We sell parts to small drone builders, who add their own motors, boards and camera. They keep asking for a bare frame for a 6 inch freestyle FPV quadcopter, 260 mm diagonally from motor to motor. Plan on 5,000 a year. It gets flown hard outdoors, lands on grass and gravel, and hits things. A builder must be able to change a broken arm in the field with one hex key, without unpicking the electronics.

What has to fit: 152.4 mm propellers, at least 15 mm apart; motors up to 31 mm across, with M3 screws on 16 or 19 mm circles; a board stack on the 30.5 mm M3 or 20 mm M2 square, up to 41 mm long and 25 mm high; a video transmitter behind it on the same squares; a camera 19 to 19.3 mm wide on M2 side screws, tilting from level to 45 degrees; and an SMA antenna socket. The battery straps on top with an action camera tied down ahead of it, and together they press with up to 30 N at full throttle. Each motor pulls 15 N. An arm should survive a 100 N knock up or down at its tip. A finished quad weighs up to 850 g, of which the frame may be 160 g. The bare frame ships in a 260 x 225 x 55 mm tray.

We're a laminate routing shop. We don't cut carbon or glass-fibre laminate, and each plate should come off the router in one set-up.

The designer's answer:

## What loads the frame

Thrust bends each arm upward with 15 N at the motor. A crash puts 100 N on the tip, further out, so the knock sizes the arm. The battery and action camera press on the top deck with 30 N. The propellers, the 41 mm controller and the field repair set the layout.

## Where the motors and arms go

| Choice | Option | At the brief's limits | Result |
|---|---|---|---|
| Motor pattern | Square, 183.8 mm each way | Propellers 31.4 mm apart, but only 1.8 mm from the top plate's nose in plan | Rejected |
| | Rectangle, 194.4 mm across by 172.6 mm fore and aft | Propellers 42.0 and 20.2 mm apart, 5 mm from the nose | Chosen |
| Arms | One plate with four arms | One broken arm means a new plate and all the electronics out | Rejected |
| | Four separate arms | Two screws free one arm | Chosen |
| Root clamp | One plate over all four roots | Covers the bay and lifts the stack 8 mm; 22 mm of height left, 25 needed | Rejected; longer posts would add mass and height |
| | A small plate for each pair | Open bay 42 mm long and 30 mm high | Chosen |

The long bottom plate runs under the arms and the clamp plates lie over them. Posts of 22 mm stand on the clamp plates. At nose and tail, 30 mm posts stand on the bottom plate. The heights agree because 22 + 5 + 3 = 30 mm.

## The arm, and the price of the laminate

The arm is 5 mm thick. Its shank is 11 mm wide near the motor and about 12 mm at the root. The weakest section is just outside the clamp, 93 mm from the motor, with a section modulus of 12.2 × 5² / 6 = 51 mm³.

- Thrust: 15 × 93 / 51 = 27 MPa. Phenolic laminate, at roughly 100 MPa in bending, carries that.
- Knock: the tip is 23 mm beyond the motor, so 100 × 116 / 51 = about 230 MPa. The arm breaks.
- Lift at full thrust: 15 × 93³ / (3 × 7,700 × 121) = 4.3 mm. That is too soft for steady flight control.

An 8 mm arm would take the knock at about 90 MPa, too close to the laminate's 100 MPa for a sharp blow. It would also add some 29 g across four arms (21 cm³ at 1.4 g/cm³). Carbon laminate of the same 5 mm would lift only 0.6 mm and survive, but we don't cut it. I keep the 5 mm arm in phenolic laminate and report the shortfall: this frame serves for fitting, wiring and bench work, and must not be flown. A flight frame needs the same outlines cut in carbon elsewhere. Builders will fly any frame we sell them, so none may be sold until its arms and plates are carbon.

Bought in ready cut, those pieces would be about 100 g of a 134 g frame, and our own router would stand idle. Whether we want to sell such a frame, who cuts it and at what price must still be worked out. The model doesn't have this change: its arms and plates are phenolic laminate.

The tip runs 23 mm past the motor axis, so it stands about 8 mm beyond a 31 mm motor and takes a knock before the motor does. Radial slots take both motor circles.

## Holding a root with two screws

Both screws sit about 101 mm inboard of the motor and 10.5 mm apart. The root ends some 15 mm behind them and bears on the bottom plate. Thrust therefore pulls on the pair with 15 × 117 / 15 = 117 N. Tightened to 0.9 N m, each screw clamps with about 0.9 / (0.2 × 0.003) = 1,500 N. An upward knock at the tip pulls harder, with 100 × 140 / 15 = about 930 N, still less than one screw's clamp.

The outer screw ends in a press nut on the clamp plate, the inner one in a short post. Holes of 3.1 mm and the flats of a pair, 0.05 mm apart on the centre line, set the arm's direction. There is no key, so I estimate up to 0.8 degrees of swing before tightening.

One arm shape serves all four corners, turned over for the other hand. Laid wrong side up, its heel crosses the centre line and the screws don't go in.

## Camera between two decks

Two 2 mm side plates stand 19.5 mm apart. Each has two tabs in the top plate and one in the bottom plate. Their shoulders are 30.04 mm high against 30 mm posts, so the screws in the posts pinch them. An arc slot 5 mm from the pivot hole takes the second M2 screw through 50 degrees of tilt. A chin plate under the nose closes the lower tab slots.

## Battery deck and feet

The deck spans 69 mm between the short posts. Its side rails are at least 4.5 mm wide and 2.5 mm thick. With 30 N spread along them, 30 × 69 / 8 = 259 N mm on 9.4 mm³ gives 28 MPa. The rubber pad is 2 mm thick, which holds the battery 0.35 mm above the screw heads.

Foam feet 12 mm high leave 4.85 mm under the lowest screw heads.

## Pieces and how they are made

| Piece | Count | Material | Process |
|---|---|---|---|
| Arm, 5 mm | 4 | phenolic laminate | drilled and routed |
| Bottom and top plate, 2.5 mm | 1 each | phenolic laminate | drilled and routed |
| Clamp plate, 3 mm | 2 | phenolic laminate | drilled and routed |
| Chin and tail plate, 3 mm | 1 each | phenolic laminate | drilled and routed |
| Camera plate, 2 mm | 2 | phenolic laminate | routed |
| Battery pad, 2 mm | 1 | EPDM rubber | die cut |
| Landing pad, 12 mm | 4 | foam | die cut |
| Posts, 22 and 30 mm | 4 each | aluminium 6061-T6 | bought |
| Press nut M3 | 4 | mild steel | bought |
| Button screw M3 | 20 | steel | bought |

Routing needs no tool for each shape; 5,000 frames mean 60,000 plates a year. It asks for flat pieces with all features cut from one face. Inside corners are 0.8 mm in radius or more, except the tab slots, whose corners are relieved. The 0.3 mm bevel is on the upper face only, and the camera plates have none. The pads are self-adhesive, so cutting finishes them.

## Wires

Motor wires run along the arms and enter through the open sides. The antenna socket has a 7 mm hole in the top plate, with a tie slot on each side.

## Assembly and repair

The frame is built on its back in a jig:

1. Screw the eight posts to the top plate and stand the camera plates in their slots.
2. Press the nuts into the clamp plates and lay these on the short posts.
3. Lay on the arms, then the bottom plate; drive the outer screws, then the inner ones.
4. Fit the chin plate, then the tail plate.
5. Stick on the feet, turn the frame over and stick on the battery pad.

The builder takes out eight top screws to fit the electronics. To change an arm, he draws its two screws from below and slides it out. Every screw takes the same 2 mm key.

## Check against the brief

- **260 mm between motors:** met on both diagonals.
- **Propellers 15 mm apart:** met, 20.2 mm at the closest.
- **Motors:** met; the slots span circles of 14 to 19 mm, and nothing stands beside a 31 mm motor.
- **Stack and transmitter:** met; both squares at both places, 30 mm of height, and a 42 mm bay that leaves 0.5 mm at each end of a 41 mm board.
- **Camera:** width met, 19.5 mm gap. The slot allows 0 to 50 degrees; room for the camera's body to swing past the deck is to be tested.
- **Antenna:** met, 7 mm hole for a 6.35 mm thread.
- **30 N on the deck:** met, 28 MPa against roughly 100; the battery's strap passes round the side rails through the open sides.
- **Action camera:** two clear tie slots on each side, since the camera plate mostly covers the third; the hold is to be tested.
- **15 N thrust:** met for strength in a single pull, 27 MPa against roughly 100; fatigue isn't worked out, and must be for the carbon arm. The 4.3 mm of lift rules out flight.
- **Hard flying:** missed in this laminate.
- **100 N knock:** missed, 230 MPa.
- **160 g:** met at the specified 121 g; weigh the first frame.
- **Tray:** met, about 233 x 202 x 46.5 mm.
- **Arm change with one key:** met for the frame, two screws with a 2 mm key, neither of which holds a board; the motor's own screws are the builder's choice.
- **Rough landings:** to be tested with an 850 g craft.
- **One set-up per plate, no carbon or glass:** met.
- **5,000 a year:** to be tested with a timed batch on the router.

Two more weak spots need trials. The press nut bears on only 10.4 mm² of laminate, so 1,500 N gives 144 MPa. Before release that must be set against the laminate's flatwise compressive strength and creep; if it is too much, the nut needs a wider shoulder. The camera plates' 0.04 mm pinch depends on the posts' true length: 0.05 mm too long and the plates are loose. The supplier's tolerance must be had, and the shoulder height set to suit.

design.py (build123d, millimetres) builds the pieces and their assembly, and ends with product, the parts list, where each made piece names the folder of its shop programs. Its other words: bodies: what moves as one, the first standing still; joins: how the copies of a body hold; order: each copy with the way it comes from, and how far; carries: the load of its use; yearly: how many are made in a year; spec: the ratings, loads, sizes and flows of such a product.

FILE: design.py
"""Frame of a 6 inch FPV quadcopter. The nose points to +y; the origin lies midway between the four motors."""

from functools import cache
from math import cos, radians, sin

from build123d import *


# ---- Stock
# Frames for flight are cut from CARBON only (55 GPa, 600 MPa in bending). Full thrust then lifts a motor 0.6 mm, the arm
# rings at 120 Hz, and 100 N on its tip gives 230 MPa. In LAMINATE that is 4.3 mm, 45 Hz and a broken arm.
CARBON = "3K twill carbon-epoxy, plies at 0 and 90 deg"  # one set of fibres runs along each arm and each long plate
LAMINATE = "phenolic laminate"
ARM_T = 5
PLATE_T = 2.5  # top and bottom
DOUBLER_T = 3  # clamp, chin and tail plates
CAMERA_PLATE_T = 2
EDGE_BREAK = 0.3  # cut on the face that lies up on the router; tumbling breaks the other edges
CORNER_R = 0.8  # smallest inside radius in the plates, but for the tab slots
M3_CLEAR = 3.2
M3_CLOSE = 3.1  # for the two screws that locate each arm
M2_CLEAR = 2.2

# ---- Motors and arms
WHEELBASE = 260
MOTOR_BEARING = 41.6  # of each motor from the cross axis, seen from the centre
ARM_ANGLE = 35.5  # of each arm from the cross axis
MOTOR_X = WHEELBASE / 2 * cos(radians(MOTOR_BEARING))
MOTOR_Y = WHEELBASE / 2 * sin(radians(MOTOR_BEARING))
MOTOR_HOLE_D = 6.5  # clears the clip on the motor's shaft
MOTOR_SLOT_CIRCLES = (14, 19)  # takes the 16 and 19 mm M3 motor patterns
MOTOR_SLOT_ANGLE = 45
ROOT_GAP = 0.05  # the two roots of a pair butt on the centre line

# ---- Screw stations, right-hand side
NOSE_X, NOSE_Y = 15, 64.5  # long standoff
INNER_X, INNER_Y = 10, 34.5  # arm screw into a short standoff, fore and aft
OUTER_X, OUTER_Y = 15.5, 25.5  # arm screw into a press nut, fore and aft
TAIL_X, TAIL_Y = 9, -82.5  # long standoff

# ---- Faces for the builder's electronics
STACK_M3 = 30.5  # 30.5 x 30.5 M3 pattern, for the stack and for the video transmitter
STACK_M2 = 20  # 20 x 20 M2 pattern, likewise
BAY_Y = 21  # roots and clamp plates end here: a four-in-one speed controller 41 long goes down between them
VIDEO_Y = -57
ANTENNA_Y, ANTENNA_D = -70, 7  # SMA bulkhead socket
TIE_SLOT_X, TIE_SLOT = 5.5, (4, 1.8)
DECK_SLOT_X, DECK_SLOT_Y, DECK_SLOT_PITCH, DECK_SLOT_COUNT = 10, 50, 5.5, 3  # for the action camera's ties
DECK_SLOT, DECK_SLOT_ANGLE = (4, 2.2), 30

# ---- Standoffs, bought in stock lengths
SHORT_POST = 22  # on the clamp plates
LONG_POST = SHORT_POST + ARM_T + DOUBLER_T  # 30, on the bottom plate
POST_D, COLLAR_D, COLLAR_L = 5.5, 6, 4
KNURL_TEETH, KNURL_ROWS, KNURL_DEPTH = 20, 4, 0.2  # the diamond knurl on each collar is drawn square
THREAD_D, THREAD_PITCH = 3, 0.5
THREAD_L, MOUTH_D = 8, 3.4  # in each end

# ---- Camera plates
CAMERA_GAP = 19.5  # 19 mm micro camera, or a 19.3 mm board
CAMERA_PLATE_X = (CAMERA_GAP + CAMERA_PLATE_T) / 2
CAMERA_NIP = 0.04  # the top screws pinch each plate between the two decks before these seat on the standoffs
CAMERA_PLATE_H = LONG_POST + CAMERA_NIP  # over its shoulders
CAMERA_PIVOT = (6, 17)  # M2 side screw: ahead of the nose standoffs, and over the bottom plate
# Arc slot for the camera's second side screw: under the pivot, clear of the standoff, from level to tilted up
CAMERA_LOCK_R, CAMERA_LEVEL, CAMERA_TILT = 5, -90, 50
TAB_W, TAB_H, TAB_LEAD = 3.6, 2.4, 0.3
TAB_RELIEF = (1.7, 1)  # width and depth of the cutter's run-out beside a tab
TAB_SLOT = (CAMERA_PLATE_T + 0.1, TAB_W + 0.05)  # a snug fit on the tab
DOG_BONE_R, DOG_BONE_ANGLE = 0.55, 30  # the cutter runs out into each corner of a slot, mostly into its sides
FRONT_TAB, REAR_TAB = -1.5, -24.5  # behind the nose standoffs, so negative
FOOT_TAB = 4.5

# ---- Pads
FOOT_L, FOOT_W, FOOT_R = 24, 10, 3.5  # firm EVA foam, 50 Shore C
FOOT_T = 12  # it can give 40% before the lowest screw heads meet the ground
FOOT_FROM_MOTOR = 26
GRIP_RUBBER = "rubber EPDM"  # sheet that is sold embossed, with adhesive and release paper on its back
GRIP_T = 2  # the battery lies clear of the screw heads
GRIP_HOLE_D = 6.2
GRIP_INSET = 0.5  # from the top plate's edge
TREAD_PITCH, TREAD_W, TREAD_DEPTH, TREAD_ANGLE = 1.4, 0.6, 0.15, 45

# ---- Bought parts
HEAD_D, HEAD_H, HEAD_RIM, HEAD_TOP_D = 5.7, 1.65, 0.3, 2.7  # ISO 7380 M3
SOCKET_AF, SOCKET_DEPTH, TIP_CHAMFER = 2, 1.1, 0.35
TOP_SCREW_L, END_SCREW_L, OUTER_SCREW_L, INNER_SCREW_L = 8, 12, 12, 16
NUT_D, NUT_H = 5.6, 1.5  # broaching nut of the KF2-M3 pattern
NUT_SHANK_L, NUT_LEAD = 1.5, 0.2  # the lead-in is on the nut
NUT_HOLE_D = 4.25  # plain and square-edged, so that the nut bears on its whole shoulder
NUT_SHANK_D = NUT_HOLE_D + 0.1  # its knurl is 4.7 across and cuts its own grooves; drawn plain

# ---- Heights of the undersides
ARM_Z = FOOT_T
BOTTOM_Z = ARM_Z - PLATE_T
GUARD_Z = BOTTOM_Z - DOUBLER_T
CLAMP_Z = ARM_Z + ARM_T
NUT_Z = CLAMP_Z + DOUBLER_T
TOP_Z = ARM_Z + LONG_POST
GRIP_Z = TOP_Z + PLATE_T

# ---- Outlines, as corners (x, y, radius). A half is mirrored about the piece's centre line.
# Arm, from the motor's axis outward: spear tip, two lobes, neck
ARM_HALF = [(24.5, 0, 2), (18, 5.5, 20), (10.5, 7.5, 1.5), (7, 11.5, 2.5), (2.5, 10.5, 4), (0, 7.5, 1.2),
            (-4.5, 11.5, 3), (-8, 10.5, 4), (-14, 5.5, 7)]
ARM_WINDOW = [(19, 0, 1.1), (10.5, 3.2, 1.1), (7, 0, 1.1), (10.5, -3.2, 1.1)]
# Clamp plate and the root of the front right arm, from the frame's centre; both have the same lobe round the press nut
NUT_LOBE = [(21.5, 23.5, 3), (18.5, BAY_Y, 3)]  # the nut needs 4.4 from its axis to any edge
CLAMP_HALF = [(0, 35.5, 6), (10, 39, 5), (16, 36.5, 2), (22.5, 27.5, 2), *NUT_LOBE, (12.5, BAY_Y, 3), (0, 31, 14)]
# The root's flat butts on its twin's. Laid wrong side up, its heel crosses the centre line, and the screws don't go in
ARM_ROOT = [(17, 37, 4), (10, 39, 4), (ROOT_GAP / 2, 35.5, 0.5), (ROOT_GAP / 2, BAY_Y, 0.5), *NUT_LOBE[::-1], (22, 25.5, 2)]

# Bottom plate, nose to tail
BOTTOM_NOSE = [(0, 75, 20), (6, 74, 1.5), (8.5, 78, 1.5), (17, 73, 12), (19.5, 62.5, 3), (14.5, 57, 3), (16.5, 35.5, 2)]
BOTTOM_LOBE = [(22.5, 24.5, 2), (18.5, 17.5, 3), (18.5, 12.5, 1.5), (16, 9, 2)]  # fore and aft, round the stack's holes
BOTTOM_TAIL = [(18.5, -35.5, 2), (18.5, -44, 2), (11, -50.5, 2), (11, -63, 2), (19.5, -72, 2.5), (16.5, -76, 2), (12.5, -77, 1.5),
               (12.5, -85, 2), (7, -87, 1.2), (5, -80.5, 2)]
NOSE_WINDOWS = [[(1, 72, CORNER_R), (4.5, 71.5, 3), (7, 64.5, CORNER_R), (1, 65.5, CORNER_R)],
                [(2, 62.5, CORNER_R), (9, 59, 1), (9, 48, 1), (2, 52.5, 1)],
                [(1.5, 47.5, CORNER_R), (8.5, 42.5, 1), (3.5, 36.5, CORNER_R), (1.5, 36.5, CORNER_R)]]
STACK_WINDOW = [(2, 19.5, 1.5), (5, 21.5, 1.5), (8.5, 17.5, 1.5), (4.5, 8, 1), (2, 8.5, 1)]  # fore and aft
STACK_SLOTS = [(2, 12, 1.8), (5.5, 8, 2.5)]  # x, length, width
TAIL_WINDOWS = [[(1, -37.5, CORNER_R), (4.5, -39, 1.5), (5.5, -53.5, CORNER_R), (1.5, -52, CORNER_R)],
                [(1.5, -54, CORNER_R), (5.5, -55.5, CORNER_R), (5, -64, CORNER_R), (1.5, -62, CORNER_R)]]
LEAD_WINDOW_HALF = [(0, -64, 2), (5, -66.5, 1.2), (4.5, -76, 2), (0, -77.5, 6)]

# Chin and tail plates, from the middle between their screws
CHIN_HALF = [(0, 12.5, 20), (6, 11.5, 1.5), (8, 15.5, 1.5), (17, 10.5, 14), (19.5, -2, 3), (13.5, -7.5, 3), (0, -2, 2)]
CHIN_WINDOW_HALF = [(0, 9, 8), (5, 7.5, 3.5), (7.5, 0, CORNER_R), (0, 1, 10)]
TAIL_HALF = [(0, 4.5, 6), (4.5, 5.5, 2), (5.5, 6.5, 1.1), (13.5, 5.5, 1.5), (13, -3.5, 2), (7, -5.5, 1.5), (4.5, 1.5, 2)]

# Top plate, nose to tail
SWELL = [(13.5, 6, 3), (14.5, 4, 3), (14.5, -4, 3), (13.5, -6, 3)]  # of each side rail, between the two places for a battery strap
TOP_HALF = [(3.5, 64.5, 8), (9, 68, 4), (9.5, 73, 0.5), (16.5, 71, 9), (20, 61.5, 4), (14, 55.5, 2), (14, 45, 40),
            (15, 31, 2), (13.5, 28, 2), *SWELL, (13.5, -26, 3), (15.5, -30, 4), (16.5, -37.5, 3), (12.5, -43.5, 3), (10, -65, 3),
            (14.5, -70.5, 2), (12, -85.5, 1.5), (6.5, -89, 0.5), (5.5, -80.5, 1.5), (0, -77, 3)]
TOP_EYE = [(4.5, 62.5, 1.2), (6, 61, 2), (7, 54, 1), (5, 52, 1), (1.5, 56, 1.2), (2, 60, 3)]
TOP_SHIELD_HALF = [(0, 35, 2), (6.5, 38, 1.2), (6.5, 40.5, 1)]
SPINE, RAIL = 1.2, 9  # half width of the lattice's spine and cross bar, and inner edge of its side rails
LATTICE_INNER = [(SPINE, SPINE, CORNER_R), (RAIL, SPINE, CORNER_R), (RAIL, 3.5, CORNER_R), (SPINE, 11.5, CORNER_R)]
LATTICE_SIDE = [(RAIL, 6.5, CORNER_R), (RAIL, 22.5, CORNER_R), (2, 14.5, CORNER_R)]
LATTICE_END = [(SPINE, 17.5, CORNER_R), (8.5, 26, CORNER_R), (SPINE, 33, CORNER_R)]
TOP_WINDOW_HALF = [(0, -36, 2), (6, -41.5, 1.5), (4, -60.5, 2), (0, -62.5, 3)]

# Battery pad: it follows the top plate's lattice, and ends in a leg on each side of the long window
GRIP_HALF = [(2, 18.5, 1), (11, 29, 1), (13, 27.5, 1), *[(x - GRIP_INSET, y, r) for x, y, r in SWELL], (13, -26, 3),
             (15, -30, 4), (16, -37.5, 3), (12, -43.5, 3), (9.5, -65, 0.6), (4, -60.5, 0.6), *TOP_WINDOW_HALF[1::-1]]

# Camera plate: ahead of the nose standoffs, and over the bottom plate
CAMERA_NOSE = [(9.5, 0, 0.5), (9.5, 6, 8), (16, 16, 2), (16, 22, 2), (12, 28, 6), (8, CAMERA_PLATE_H, 2)]
# The saddle lets ties pass through the deck's slots
CAMERA_SADDLE = [(-6.5, CAMERA_PLATE_H, 0.5), (-7.5, 28, 1.5), (-18, 28, 1.5), (-19, CAMERA_PLATE_H, 0.5)]
# Its foot stands on the bottom plate, and ends short of the rear tab so that the arm slides out past it
CAMERA_BACK = [(REAR_TAB - TAB_W / 2, 12, 3), (-20, 8, 3), (-20, 0, 0.5)]


def rounded(corners):
    """A face from corners (x, y, radius)."""
    with BuildSketch() as sketch:
        with BuildLine():
            FilletPolyline([c[:2] for c in corners], radius=[c[2] for c in corners], close=True)
        make_face()
    face = sketch.face()
    return face if face.normal_at().Z > 0 else -face


def whole(half):
    """The corners of a half, and their mirror image across the centre line."""
    return half + [(-x, y, r) for x, y, r in reversed(half) if x]


def pair(corners):
    """A right-hand window and its left-hand twin."""
    return [rounded([(side * x, y, r) for x, y, r in corners]) for side in (1, -1)]


def flipped(corners):
    """The mirror image across the x axis, running the same way round."""
    return [(x, -y, r) for x, y, r in reversed(corners)]


GRIP_WINDOWS = [LATTICE_INNER, LATTICE_SIDE, *map(flipped, (LATTICE_INNER, LATTICE_SIDE, LATTICE_END))]


def two(x, y):
    return [(x, y), (-x, y)]


def four(x, y):
    return two(x, y) + two(x, -y)


def on_arm(x, y):
    """A place in the frame, in the coordinates of the front right arm."""
    place = Vector(x - MOTOR_X, y - MOTOR_Y).rotate(Axis.Z, -ARM_ANGLE)
    return place.X, place.Y


def rim(part):
    """The outer edges of a plate's upper face."""
    return part.faces().sort_by(Axis.Z)[-1].outer_wire().edges()


@cache
def tab_slot():
    """A slot for a camera plate's tab: flat sides and ends, with dog-boned corners."""
    inset = Vector(0, DOG_BONE_R).rotate(Axis.Z, -DOG_BONE_ANGLE)
    with BuildSketch() as slot:
        Rectangle(*TAB_SLOT)
        with GridLocations(TAB_SLOT[0] - 2 * inset.X, TAB_SLOT[1] - 2 * inset.Y, 2, 2):
            Circle(DOG_BONE_R)
    return slot.face()


def tab(at, shoulder, way):
    """The two flanks of a tab that stands up (way 1) or down (-1) from a shoulder, each with its relief."""
    relief_w, relief_depth = TAB_RELIEF
    flank = [(TAB_W / 2 + relief_w, 0, 0), (TAB_W / 2 + relief_w, -relief_depth, CORNER_R),
             (TAB_W / 2, -relief_depth, CORNER_R), (TAB_W / 2, TAB_H, TAB_LEAD)]
    return [(at + way * across, shoulder + way * up, r) for across, up, r in whole(flank)]


@cache
def make_arm():
    root = [(*on_arm(x, y), r) for x, y, r in ARM_ROOT]
    inner, outer = (d / 2 for d in MOTOR_SLOT_CIRCLES)
    with BuildPart() as arm:
        with BuildSketch():
            add(rounded(ARM_HALF + root + flipped(ARM_HALF[1:])))
        extrude(amount=ARM_T)
        chamfer(rim(arm), EDGE_BREAK)
        with BuildSketch():
            Circle(MOTOR_HOLE_D / 2)
            with PolarLocations((inner + outer) / 2, 4, MOTOR_SLOT_ANGLE):
                SlotCenterToCenter(outer - inner, M3_CLEAR)
            add(rounded(ARM_WINDOW))
        extrude(amount=ARM_T, mode=Mode.SUBTRACT)
        with Locations(on_arm(INNER_X, INNER_Y), on_arm(OUTER_X, OUTER_Y)):
            Hole(M3_CLOSE / 2)
    return arm.part


@cache
def make_bottom_plate():
    slot = tab_slot()
    with BuildPart() as plate:
        with BuildSketch():
            add(rounded(whole(BOTTOM_NOSE + BOTTOM_LOBE + flipped(BOTTOM_LOBE) + BOTTOM_TAIL)))
        extrude(amount=PLATE_T)
        chamfer(rim(plate), EDGE_BREAK)
        with BuildSketch():
            for window in (*NOSE_WINDOWS, STACK_WINDOW, flipped(STACK_WINDOW), *TAIL_WINDOWS):
                add(pair(window))
            add(rounded(whole(LEAD_WINDOW_HALF)))
            for x, length, width in STACK_SLOTS:
                with Locations(two(x, 0)):
                    SlotOverall(length, width, rotation=90)
            with Locations(two(CAMERA_PLATE_X, NOSE_Y + FOOT_TAB)):
                add(slot)
        extrude(amount=PLATE_T, mode=Mode.SUBTRACT)
        with Locations(two(NOSE_X, NOSE_Y), two(TAIL_X, TAIL_Y)):
            Hole(M3_CLEAR / 2)
        with Locations(four(INNER_X, INNER_Y), four(OUTER_X, OUTER_Y)):
            Hole(M3_CLOSE / 2)
        for square, d in ((STACK_M3, M3_CLEAR), (STACK_M2, M2_CLEAR)):
            with Locations((0, 0), (0, VIDEO_Y)), GridLocations(square, square, 2, 2):
                Hole(d / 2)
    return plate.part


@cache
def make_clamp_plate():
    """Its origin lies between the two standoffs that it carries."""
    with BuildPart() as plate:
        with BuildSketch(), Locations((0, -INNER_Y)):
            add(rounded(whole(CLAMP_HALF)))
        extrude(amount=DOUBLER_T)
        chamfer(rim(plate), EDGE_BREAK)
        with Locations(two(INNER_X, 0)):
            Hole(M3_CLOSE / 2)
        with Locations(two(OUTER_X, OUTER_Y - INNER_Y)):
            Hole(NUT_HOLE_D / 2)
    return plate.part


@cache
def make_top_plate():
    slot = tab_slot()
    with BuildPart() as plate:
        with BuildSketch():
            add(rounded(whole(TOP_HALF)))
        extrude(amount=PLATE_T)
        chamfer(rim(plate), EDGE_BREAK)
        with BuildSketch():
            for window in (LATTICE_INNER, LATTICE_SIDE, LATTICE_END):
                add(pair(window) + pair(flipped(window)))
            add(pair(TOP_EYE))
            add(rounded(whole(TOP_SHIELD_HALF)))
            add(rounded(whole(TOP_WINDOW_HALF)))
            for side in (1, -1):
                with Locations((side * DECK_SLOT_X, DECK_SLOT_Y)), GridLocations(0, DECK_SLOT_PITCH, 1, DECK_SLOT_COUNT):
                    SlotOverall(*DECK_SLOT, rotation=side * DECK_SLOT_ANGLE)
            with Locations(two(CAMERA_PLATE_X, NOSE_Y + FRONT_TAB), two(CAMERA_PLATE_X, NOSE_Y + REAR_TAB)):
                add(slot)
            with Locations((0, ANTENNA_Y)):
                Circle(ANTENNA_D / 2)
            with Locations(two(TIE_SLOT_X, ANTENNA_Y)):
                SlotOverall(*TIE_SLOT, rotation=90)
        extrude(amount=PLATE_T, mode=Mode.SUBTRACT)
        with Locations(two(NOSE_X, NOSE_Y), two(TAIL_X, TAIL_Y), four(INNER_X, INNER_Y)):
            Hole(M3_CLEAR / 2)
    return plate.part


@cache
def make_chin_plate():
    with BuildPart() as plate:
        with BuildSketch():
            add(rounded(whole(CHIN_HALF)))
        extrude(amount=DOUBLER_T)
        chamfer(rim(plate), EDGE_BREAK)
        with BuildSketch():
            add(rounded(whole(CHIN_WINDOW_HALF)))
        extrude(amount=DOUBLER_T, mode=Mode.SUBTRACT)
        with Locations(two(NOSE_X, 0)):
            Hole(M3_CLEAR / 2)
    return plate.part


@cache
def make_tail_plate():
    with BuildPart() as plate:
        with BuildSketch():
            add(rounded(whole(TAIL_HALF)))
        extrude(amount=DOUBLER_T)
        chamfer(rim(plate), EDGE_BREAK)
        with Locations(two(TAIL_X, 0)):
            Hole(M3_CLEAR / 2)
    return plate.part


@cache
def make_camera_plate():
    front_tab = tab(FRONT_TAB, CAMERA_PLATE_H, 1)
    rear_tab = tab(REAR_TAB, CAMERA_PLATE_H, 1)[:-3]  # its rear flank runs on as the plate's edge, without a relief
    foot_tab = tab(FOOT_TAB, 0, -1)
    with BuildPart() as plate:
        with BuildSketch():
            add(rounded(CAMERA_NOSE + front_tab + CAMERA_SADDLE + rear_tab + CAMERA_BACK + foot_tab))
            with BuildLine(mode=Mode.PRIVATE):
                swing = CenterArc(CAMERA_PIVOT, CAMERA_LOCK_R, CAMERA_LEVEL, CAMERA_TILT)
            SlotArc(swing, M2_CLEAR, mode=Mode.SUBTRACT)
        extrude(amount=CAMERA_PLATE_T)
        with Locations(CAMERA_PIVOT):
            Hole(M2_CLEAR / 2)
    return plate.part


@cache
def make_standoff(length):
    """A round post with a knurled collar and an M3 thread at each end."""
    root, crest, row = COLLAR_D / 2 - KNURL_DEPTH, COLLAR_D / 2, COLLAR_L / KNURL_ROWS
    ridges = [(r, (k + part) * row) for k in range(KNURL_ROWS) for r, part in ((crest, 1 / 4), (crest, 3 / 4), (root, 1))]
    with BuildPart() as post:
        with BuildSketch(Plane.XZ):
            Polygon((MOUTH_D / 2, 0), (root, 0), *ridges, (POST_D / 2, COLLAR_L), (POST_D / 2, length / 2), (0, length / 2),
                    (0, THREAD_L), (THREAD_D / 2, THREAD_L), (THREAD_D / 2, (MOUTH_D - THREAD_D) / 2), align=None)
        revolve(axis=Axis.Z)
        with BuildSketch(), PolarLocations(crest + KNURL_DEPTH, KNURL_TEETH, 180 / KNURL_TEETH):
            RegularPolygon(1.9 * KNURL_DEPTH, 4)
        extrude(amount=COLLAR_L, mode=Mode.SUBTRACT)
        mirror(about=Plane.XY.offset(length / 2))
    return post.part


@cache
def make_landing_pad():
    with BuildPart() as pad:
        with BuildSketch():
            RectangleRounded(FOOT_L, FOOT_W, FOOT_R)
        extrude(amount=FOOT_T)
    return pad.part


@cache
def make_battery_pad():
    with BuildPart() as pad:
        with BuildSketch():
            add(rounded(whole(GRIP_HALF)))
            for window in GRIP_WINDOWS:
                add(pair(window), mode=Mode.SUBTRACT)
            with Locations(two(INNER_X, -INNER_Y)):
                Circle(GRIP_HOLE_D / 2, mode=Mode.SUBTRACT)
        extrude(amount=GRIP_T)
        box = pad.part.bounding_box()
        for angle in (TREAD_ANGLE, -TREAD_ANGLE):
            across = Vector(1, 0).rotate(Axis.Z, angle)
            with BuildSketch(Plane((0, box.center().Y, GRIP_T), x_dir=across, z_dir=across.cross(Axis.Z.direction))):
                with GridLocations(TREAD_PITCH, 0, int(box.diagonal / TREAD_PITCH), 1):
                    Polygon((0, -TREAD_DEPTH), (TREAD_W, TREAD_DEPTH), (-TREAD_W, TREAD_DEPTH), align=None)
            extrude(amount=box.diagonal / 2, both=True, mode=Mode.SUBTRACT)
    return pad.part


@cache
def make_button_screw(length):
    with BuildPart() as screw:
        with BuildSketch(Plane.XZ):
            with BuildLine():
                Polyline((HEAD_TOP_D / 2, HEAD_H), (0, HEAD_H), (0, -length), (THREAD_D / 2 - TIP_CHAMFER, -length),
                         (THREAD_D / 2, TIP_CHAMFER - length), (THREAD_D / 2, 0), (HEAD_D / 2, 0), (HEAD_D / 2, HEAD_RIM))
                RadiusArc((HEAD_D / 2, HEAD_RIM), (HEAD_TOP_D / 2, HEAD_H), -HEAD_D / 2)
            make_face()
        revolve(axis=Axis.Z)
        with BuildSketch(Plane.XY.offset(HEAD_H)):
            RegularPolygon(SOCKET_AF / 2, 6, major_radius=False)
        extrude(amount=-SOCKET_DEPTH, mode=Mode.SUBTRACT)
    return screw.part


@cache
def make_press_nut():
    with BuildPart() as nut:
        Cylinder(NUT_D / 2, NUT_H, align=(Align.CENTER, Align.CENTER, Align.MIN))
        chamfer(rim(nut), EDGE_BREAK)
        Cylinder(NUT_SHANK_D / 2, NUT_SHANK_L, align=(Align.CENTER, Align.CENTER, Align.MAX))
        chamfer(nut.edges().sort_by(Axis.Z)[0], NUT_LEAD)
        Hole(THREAD_D / 2)
    return nut.part


def upright(places, z):
    return [Pos(x, y, z) for x, y in places]


def inverted(places, z):
    return [Pos(x, y, z) * Rot(0, 180, 0) for x, y in places]


if __name__ == "__main__":
    # One arm serves all four corners: it lies bevel up at front right and rear left, and is turned over for the other two.
    front_right = Pos(MOTOR_X, MOTOR_Y) * Rot(0, 0, ARM_ANGLE)
    turned_over, half_turn = Pos(0, 0, ARM_T) * Rot(0, 180, 0), Rot(0, 0, 180)
    arms = [front_right, turned_over * front_right, half_turn * turned_over * front_right, half_turn * front_right]
    foot = (front_right * Pos(-FOOT_FROM_MOTOR, 0)).position
    feet = [Pos(x, y) * Rot(0, 0, ARM_ANGLE if x * y > 0 else -ARM_ANGLE) for x, y in four(foot.X, foot.Y)]
    camera_plates = [Plane.YZ.offset(side * CAMERA_PLATE_X - CAMERA_PLATE_T / 2).location for side in (1, -1)]
    ends, inner, outer = two(NOSE_X, NOSE_Y) + two(TAIL_X, TAIL_Y), four(INNER_X, INNER_Y), four(OUTER_X, OUTER_Y)

    assembly = Compound(children=[
        Pos(0, 0, BOTTOM_Z) * make_bottom_plate(),  # Bottom plate-1
        *[Pos(0, 0, ARM_Z) * place * make_arm() for place in arms],  # Arm
        *[Rot(0, 0, turn) * Pos(0, INNER_Y, CLAMP_Z) * make_clamp_plate() for turn in (0, 180)],  # Clamp plate
        *[place * make_press_nut() for place in upright(outer, NUT_Z)],  # Press nut
        *[place * make_button_screw(OUTER_SCREW_L) for place in inverted(outer, BOTTOM_Z)],  # Outer arm screw
        *[place * make_button_screw(INNER_SCREW_L) for place in inverted(inner, BOTTOM_Z)],  # Inner arm screw
        *[place * make_standoff(SHORT_POST) for place in upright(inner, NUT_Z)],  # Short standoff
        *[place * make_standoff(LONG_POST) for place in upright(ends, ARM_Z)],  # Long standoff
        Pos(0, NOSE_Y, BOTTOM_Z) * Rot(0, 180, 0) * make_chin_plate(),  # Chin plate-1
        Pos(0, TAIL_Y, BOTTOM_Z) * Rot(0, 180, 0) * make_tail_plate(),  # Tail plate-1
        *[place * make_button_screw(END_SCREW_L) for place in inverted(ends, GUARD_Z)],  # End screw
        *[Pos(0, NOSE_Y, ARM_Z) * place * make_camera_plate() for place in camera_plates],  # Camera plate
        Pos(0, 0, TOP_Z) * make_top_plate(),  # Top plate-1
        *[place * make_button_screw(TOP_SCREW_L) for place in upright(ends + inner, GRIP_Z)],  # Top screw
        Pos(0, 0, GRIP_Z) * make_battery_pad(),  # Battery pad-1
        *[place * make_landing_pad() for place in feet],  # Landing pad
    ])


def copies(name, *numbers):
    return [f"{name}-{n}" for n in numbers]


def m3_thread(start, end):
    return {"male": False, "d": THREAD_D, "pitch": THREAD_PITCH, "from": [0, 0, start], "to": [0, 0, end]}


def laminate(folder):
    return {"folder": folder, "material": LAMINATE, "finish": "#38383a plastic"}


def knurled_post(length, grams):
    return {"bought": f"knurled aluminium standoff M3 x {length}, female-female", "material": "aluminium 6061-T6",
            "finish": "#55565c anodised aluminium", "grams": grams,
            "threads": [m3_thread(0, THREAD_L), m3_thread(length, length - THREAD_L)]}


def button(length):
    return {"bought": f"ISO7380 M3x{length}", "finish": "blackened steel"}


ALL_FOUR = (1, 2, 3, 4)
POSTS = copies("Long standoff", *ALL_FOUR) + copies("Short standoff", *ALL_FOUR)  # in the order of their top screws
ABOVE, BELOW = [0, 0, 1], [0, 0, -1]
THRUST = 15  # N, of one motor
CARRIED = 30  # N, of battery and action camera, 0.4 kg, at full thrust

product = {
    "name": "FPV quadcopter frame, 260 mm",
    "yearly": 5000,
    "pieces": {
        "Arm": laminate("arm"),
        "Bottom plate": laminate("bottom_plate"),
        "Clamp plate": laminate("clamp_plate"),
        "Top plate": laminate("top_plate"),
        "Camera plate": laminate("camera_plate"),
        "Chin plate": laminate("chin_plate"),
        "Tail plate": laminate("tail_plate"),
        "Long standoff": knurled_post(LONG_POST, 1.7),
        "Short standoff": knurled_post(SHORT_POST, 1.2),
        "Battery pad": {"folder": "battery_pad", "material": GRIP_RUBBER, "finish": "black rubber"},
        "Landing pad": {"folder": "landing_pad", "material": "foam", "finish": "black foam"},
        "Press nut": {"bought": "knurled broaching press nut M3 for laminates", "material": "mild steel S235",
                      "finish": "blackened steel", "grams": 0.3, "threads": [m3_thread(NUT_H, -NUT_SHANK_L)]},
        "Outer arm screw": button(OUTER_SCREW_L),
        "Inner arm screw": button(INNER_SCREW_L),
        "End screw": button(END_SCREW_L),
        "Top screw": button(TOP_SCREW_L),
    },
    # The frame is sold bare and is one rigid body: motors, propellers, camera, boards and cables are the builder's.
    "bodies": {"frame": ["Bottom plate-1"]},
    "joins": [*[[f"Press nut-{n}", f"Clamp plate-{(n + 1) // 2}", "press"] for n in ALL_FOUR],
              *[[f"Landing pad-{n}", f"Arm-{n}", "glue"] for n in ALL_FOUR],  # all pads are cut from self-adhesive sheet
              ["Battery pad-1", "Top plate-1", "glue"]],
    # The frame is built on its back, so that each piece lies on the last and each screw meets its thread as it goes in.
    # A jig cradles the top plate and carries each arm on a peg in its motor hole. Pointed M3 guide studs in the nuts and standoffs
    # locate the clamp plates, arms and lower plates; each is drawn just before its screw is driven.
    "order": [
        {"put": ["Top plate-1"]},
        *[step for n, post in enumerate(POSTS, 1) for step in ({"put": [post], "from": BELOW, "travel": 35},
                                                               {"put": [f"Top screw-{n}"], "from": ABOVE, "travel": 15})],
        {"put": copies("Camera plate", 1, 2), "from": BELOW, "travel": 40},
        {"group": "front clamp", "steps": [{"put": ["Clamp plate-1"]},
                                           {"put": copies("Press nut", 1, 2), "from": ABOVE, "travel": 10}]},
        {"put": ["@front clamp"], "from": BELOW, "travel": 22},
        {"group": "rear clamp", "steps": [{"put": ["Clamp plate-2"]},
                                          {"put": copies("Press nut", 3, 4), "from": ABOVE, "travel": 10}]},
        {"put": ["@rear clamp"], "from": BELOW, "travel": 22},
        *[{"put": [arm], "from": BELOW, "travel": 15} for arm in copies("Arm", *ALL_FOUR)],
        {"put": ["Bottom plate-1"], "from": BELOW, "travel": 15},
        {"put": copies("Outer arm screw", *ALL_FOUR), "from": BELOW, "travel": 20},
        {"put": copies("Inner arm screw", *ALL_FOUR), "from": BELOW, "travel": 25},
        {"put": ["Chin plate-1"], "from": BELOW, "travel": 15},
        {"put": copies("End screw", 1, 2), "from": BELOW, "travel": 20},
        {"put": ["Tail plate-1"], "from": BELOW, "travel": 15},
        {"put": copies("End screw", 3, 4), "from": BELOW, "travel": 20},
        {"put": copies("Landing pad", *ALL_FOUR), "from": BELOW, "travel": 15},
        {"put": ["Battery pad-1"], "from": ABOVE, "travel": 15},
    ],
    "carries": [{"on": ["Battery pad-1"], "newtons": CARRIED}],
    "spec": {"grams": 121,
             "size": [236, 201, None],
             "mates": [["Bottom plate-1", f"holes {square}"] for square in (STACK_M3, STACK_M2)],
             "loads": [{"on": f"Arm-{n}", "newtons": THRUST, "way": ABOVE, "at": [x, y, ARM_Z]}
                       for n, (x, y) in enumerate(four(MOTOR_X, MOTOR_Y), 1)]},
}
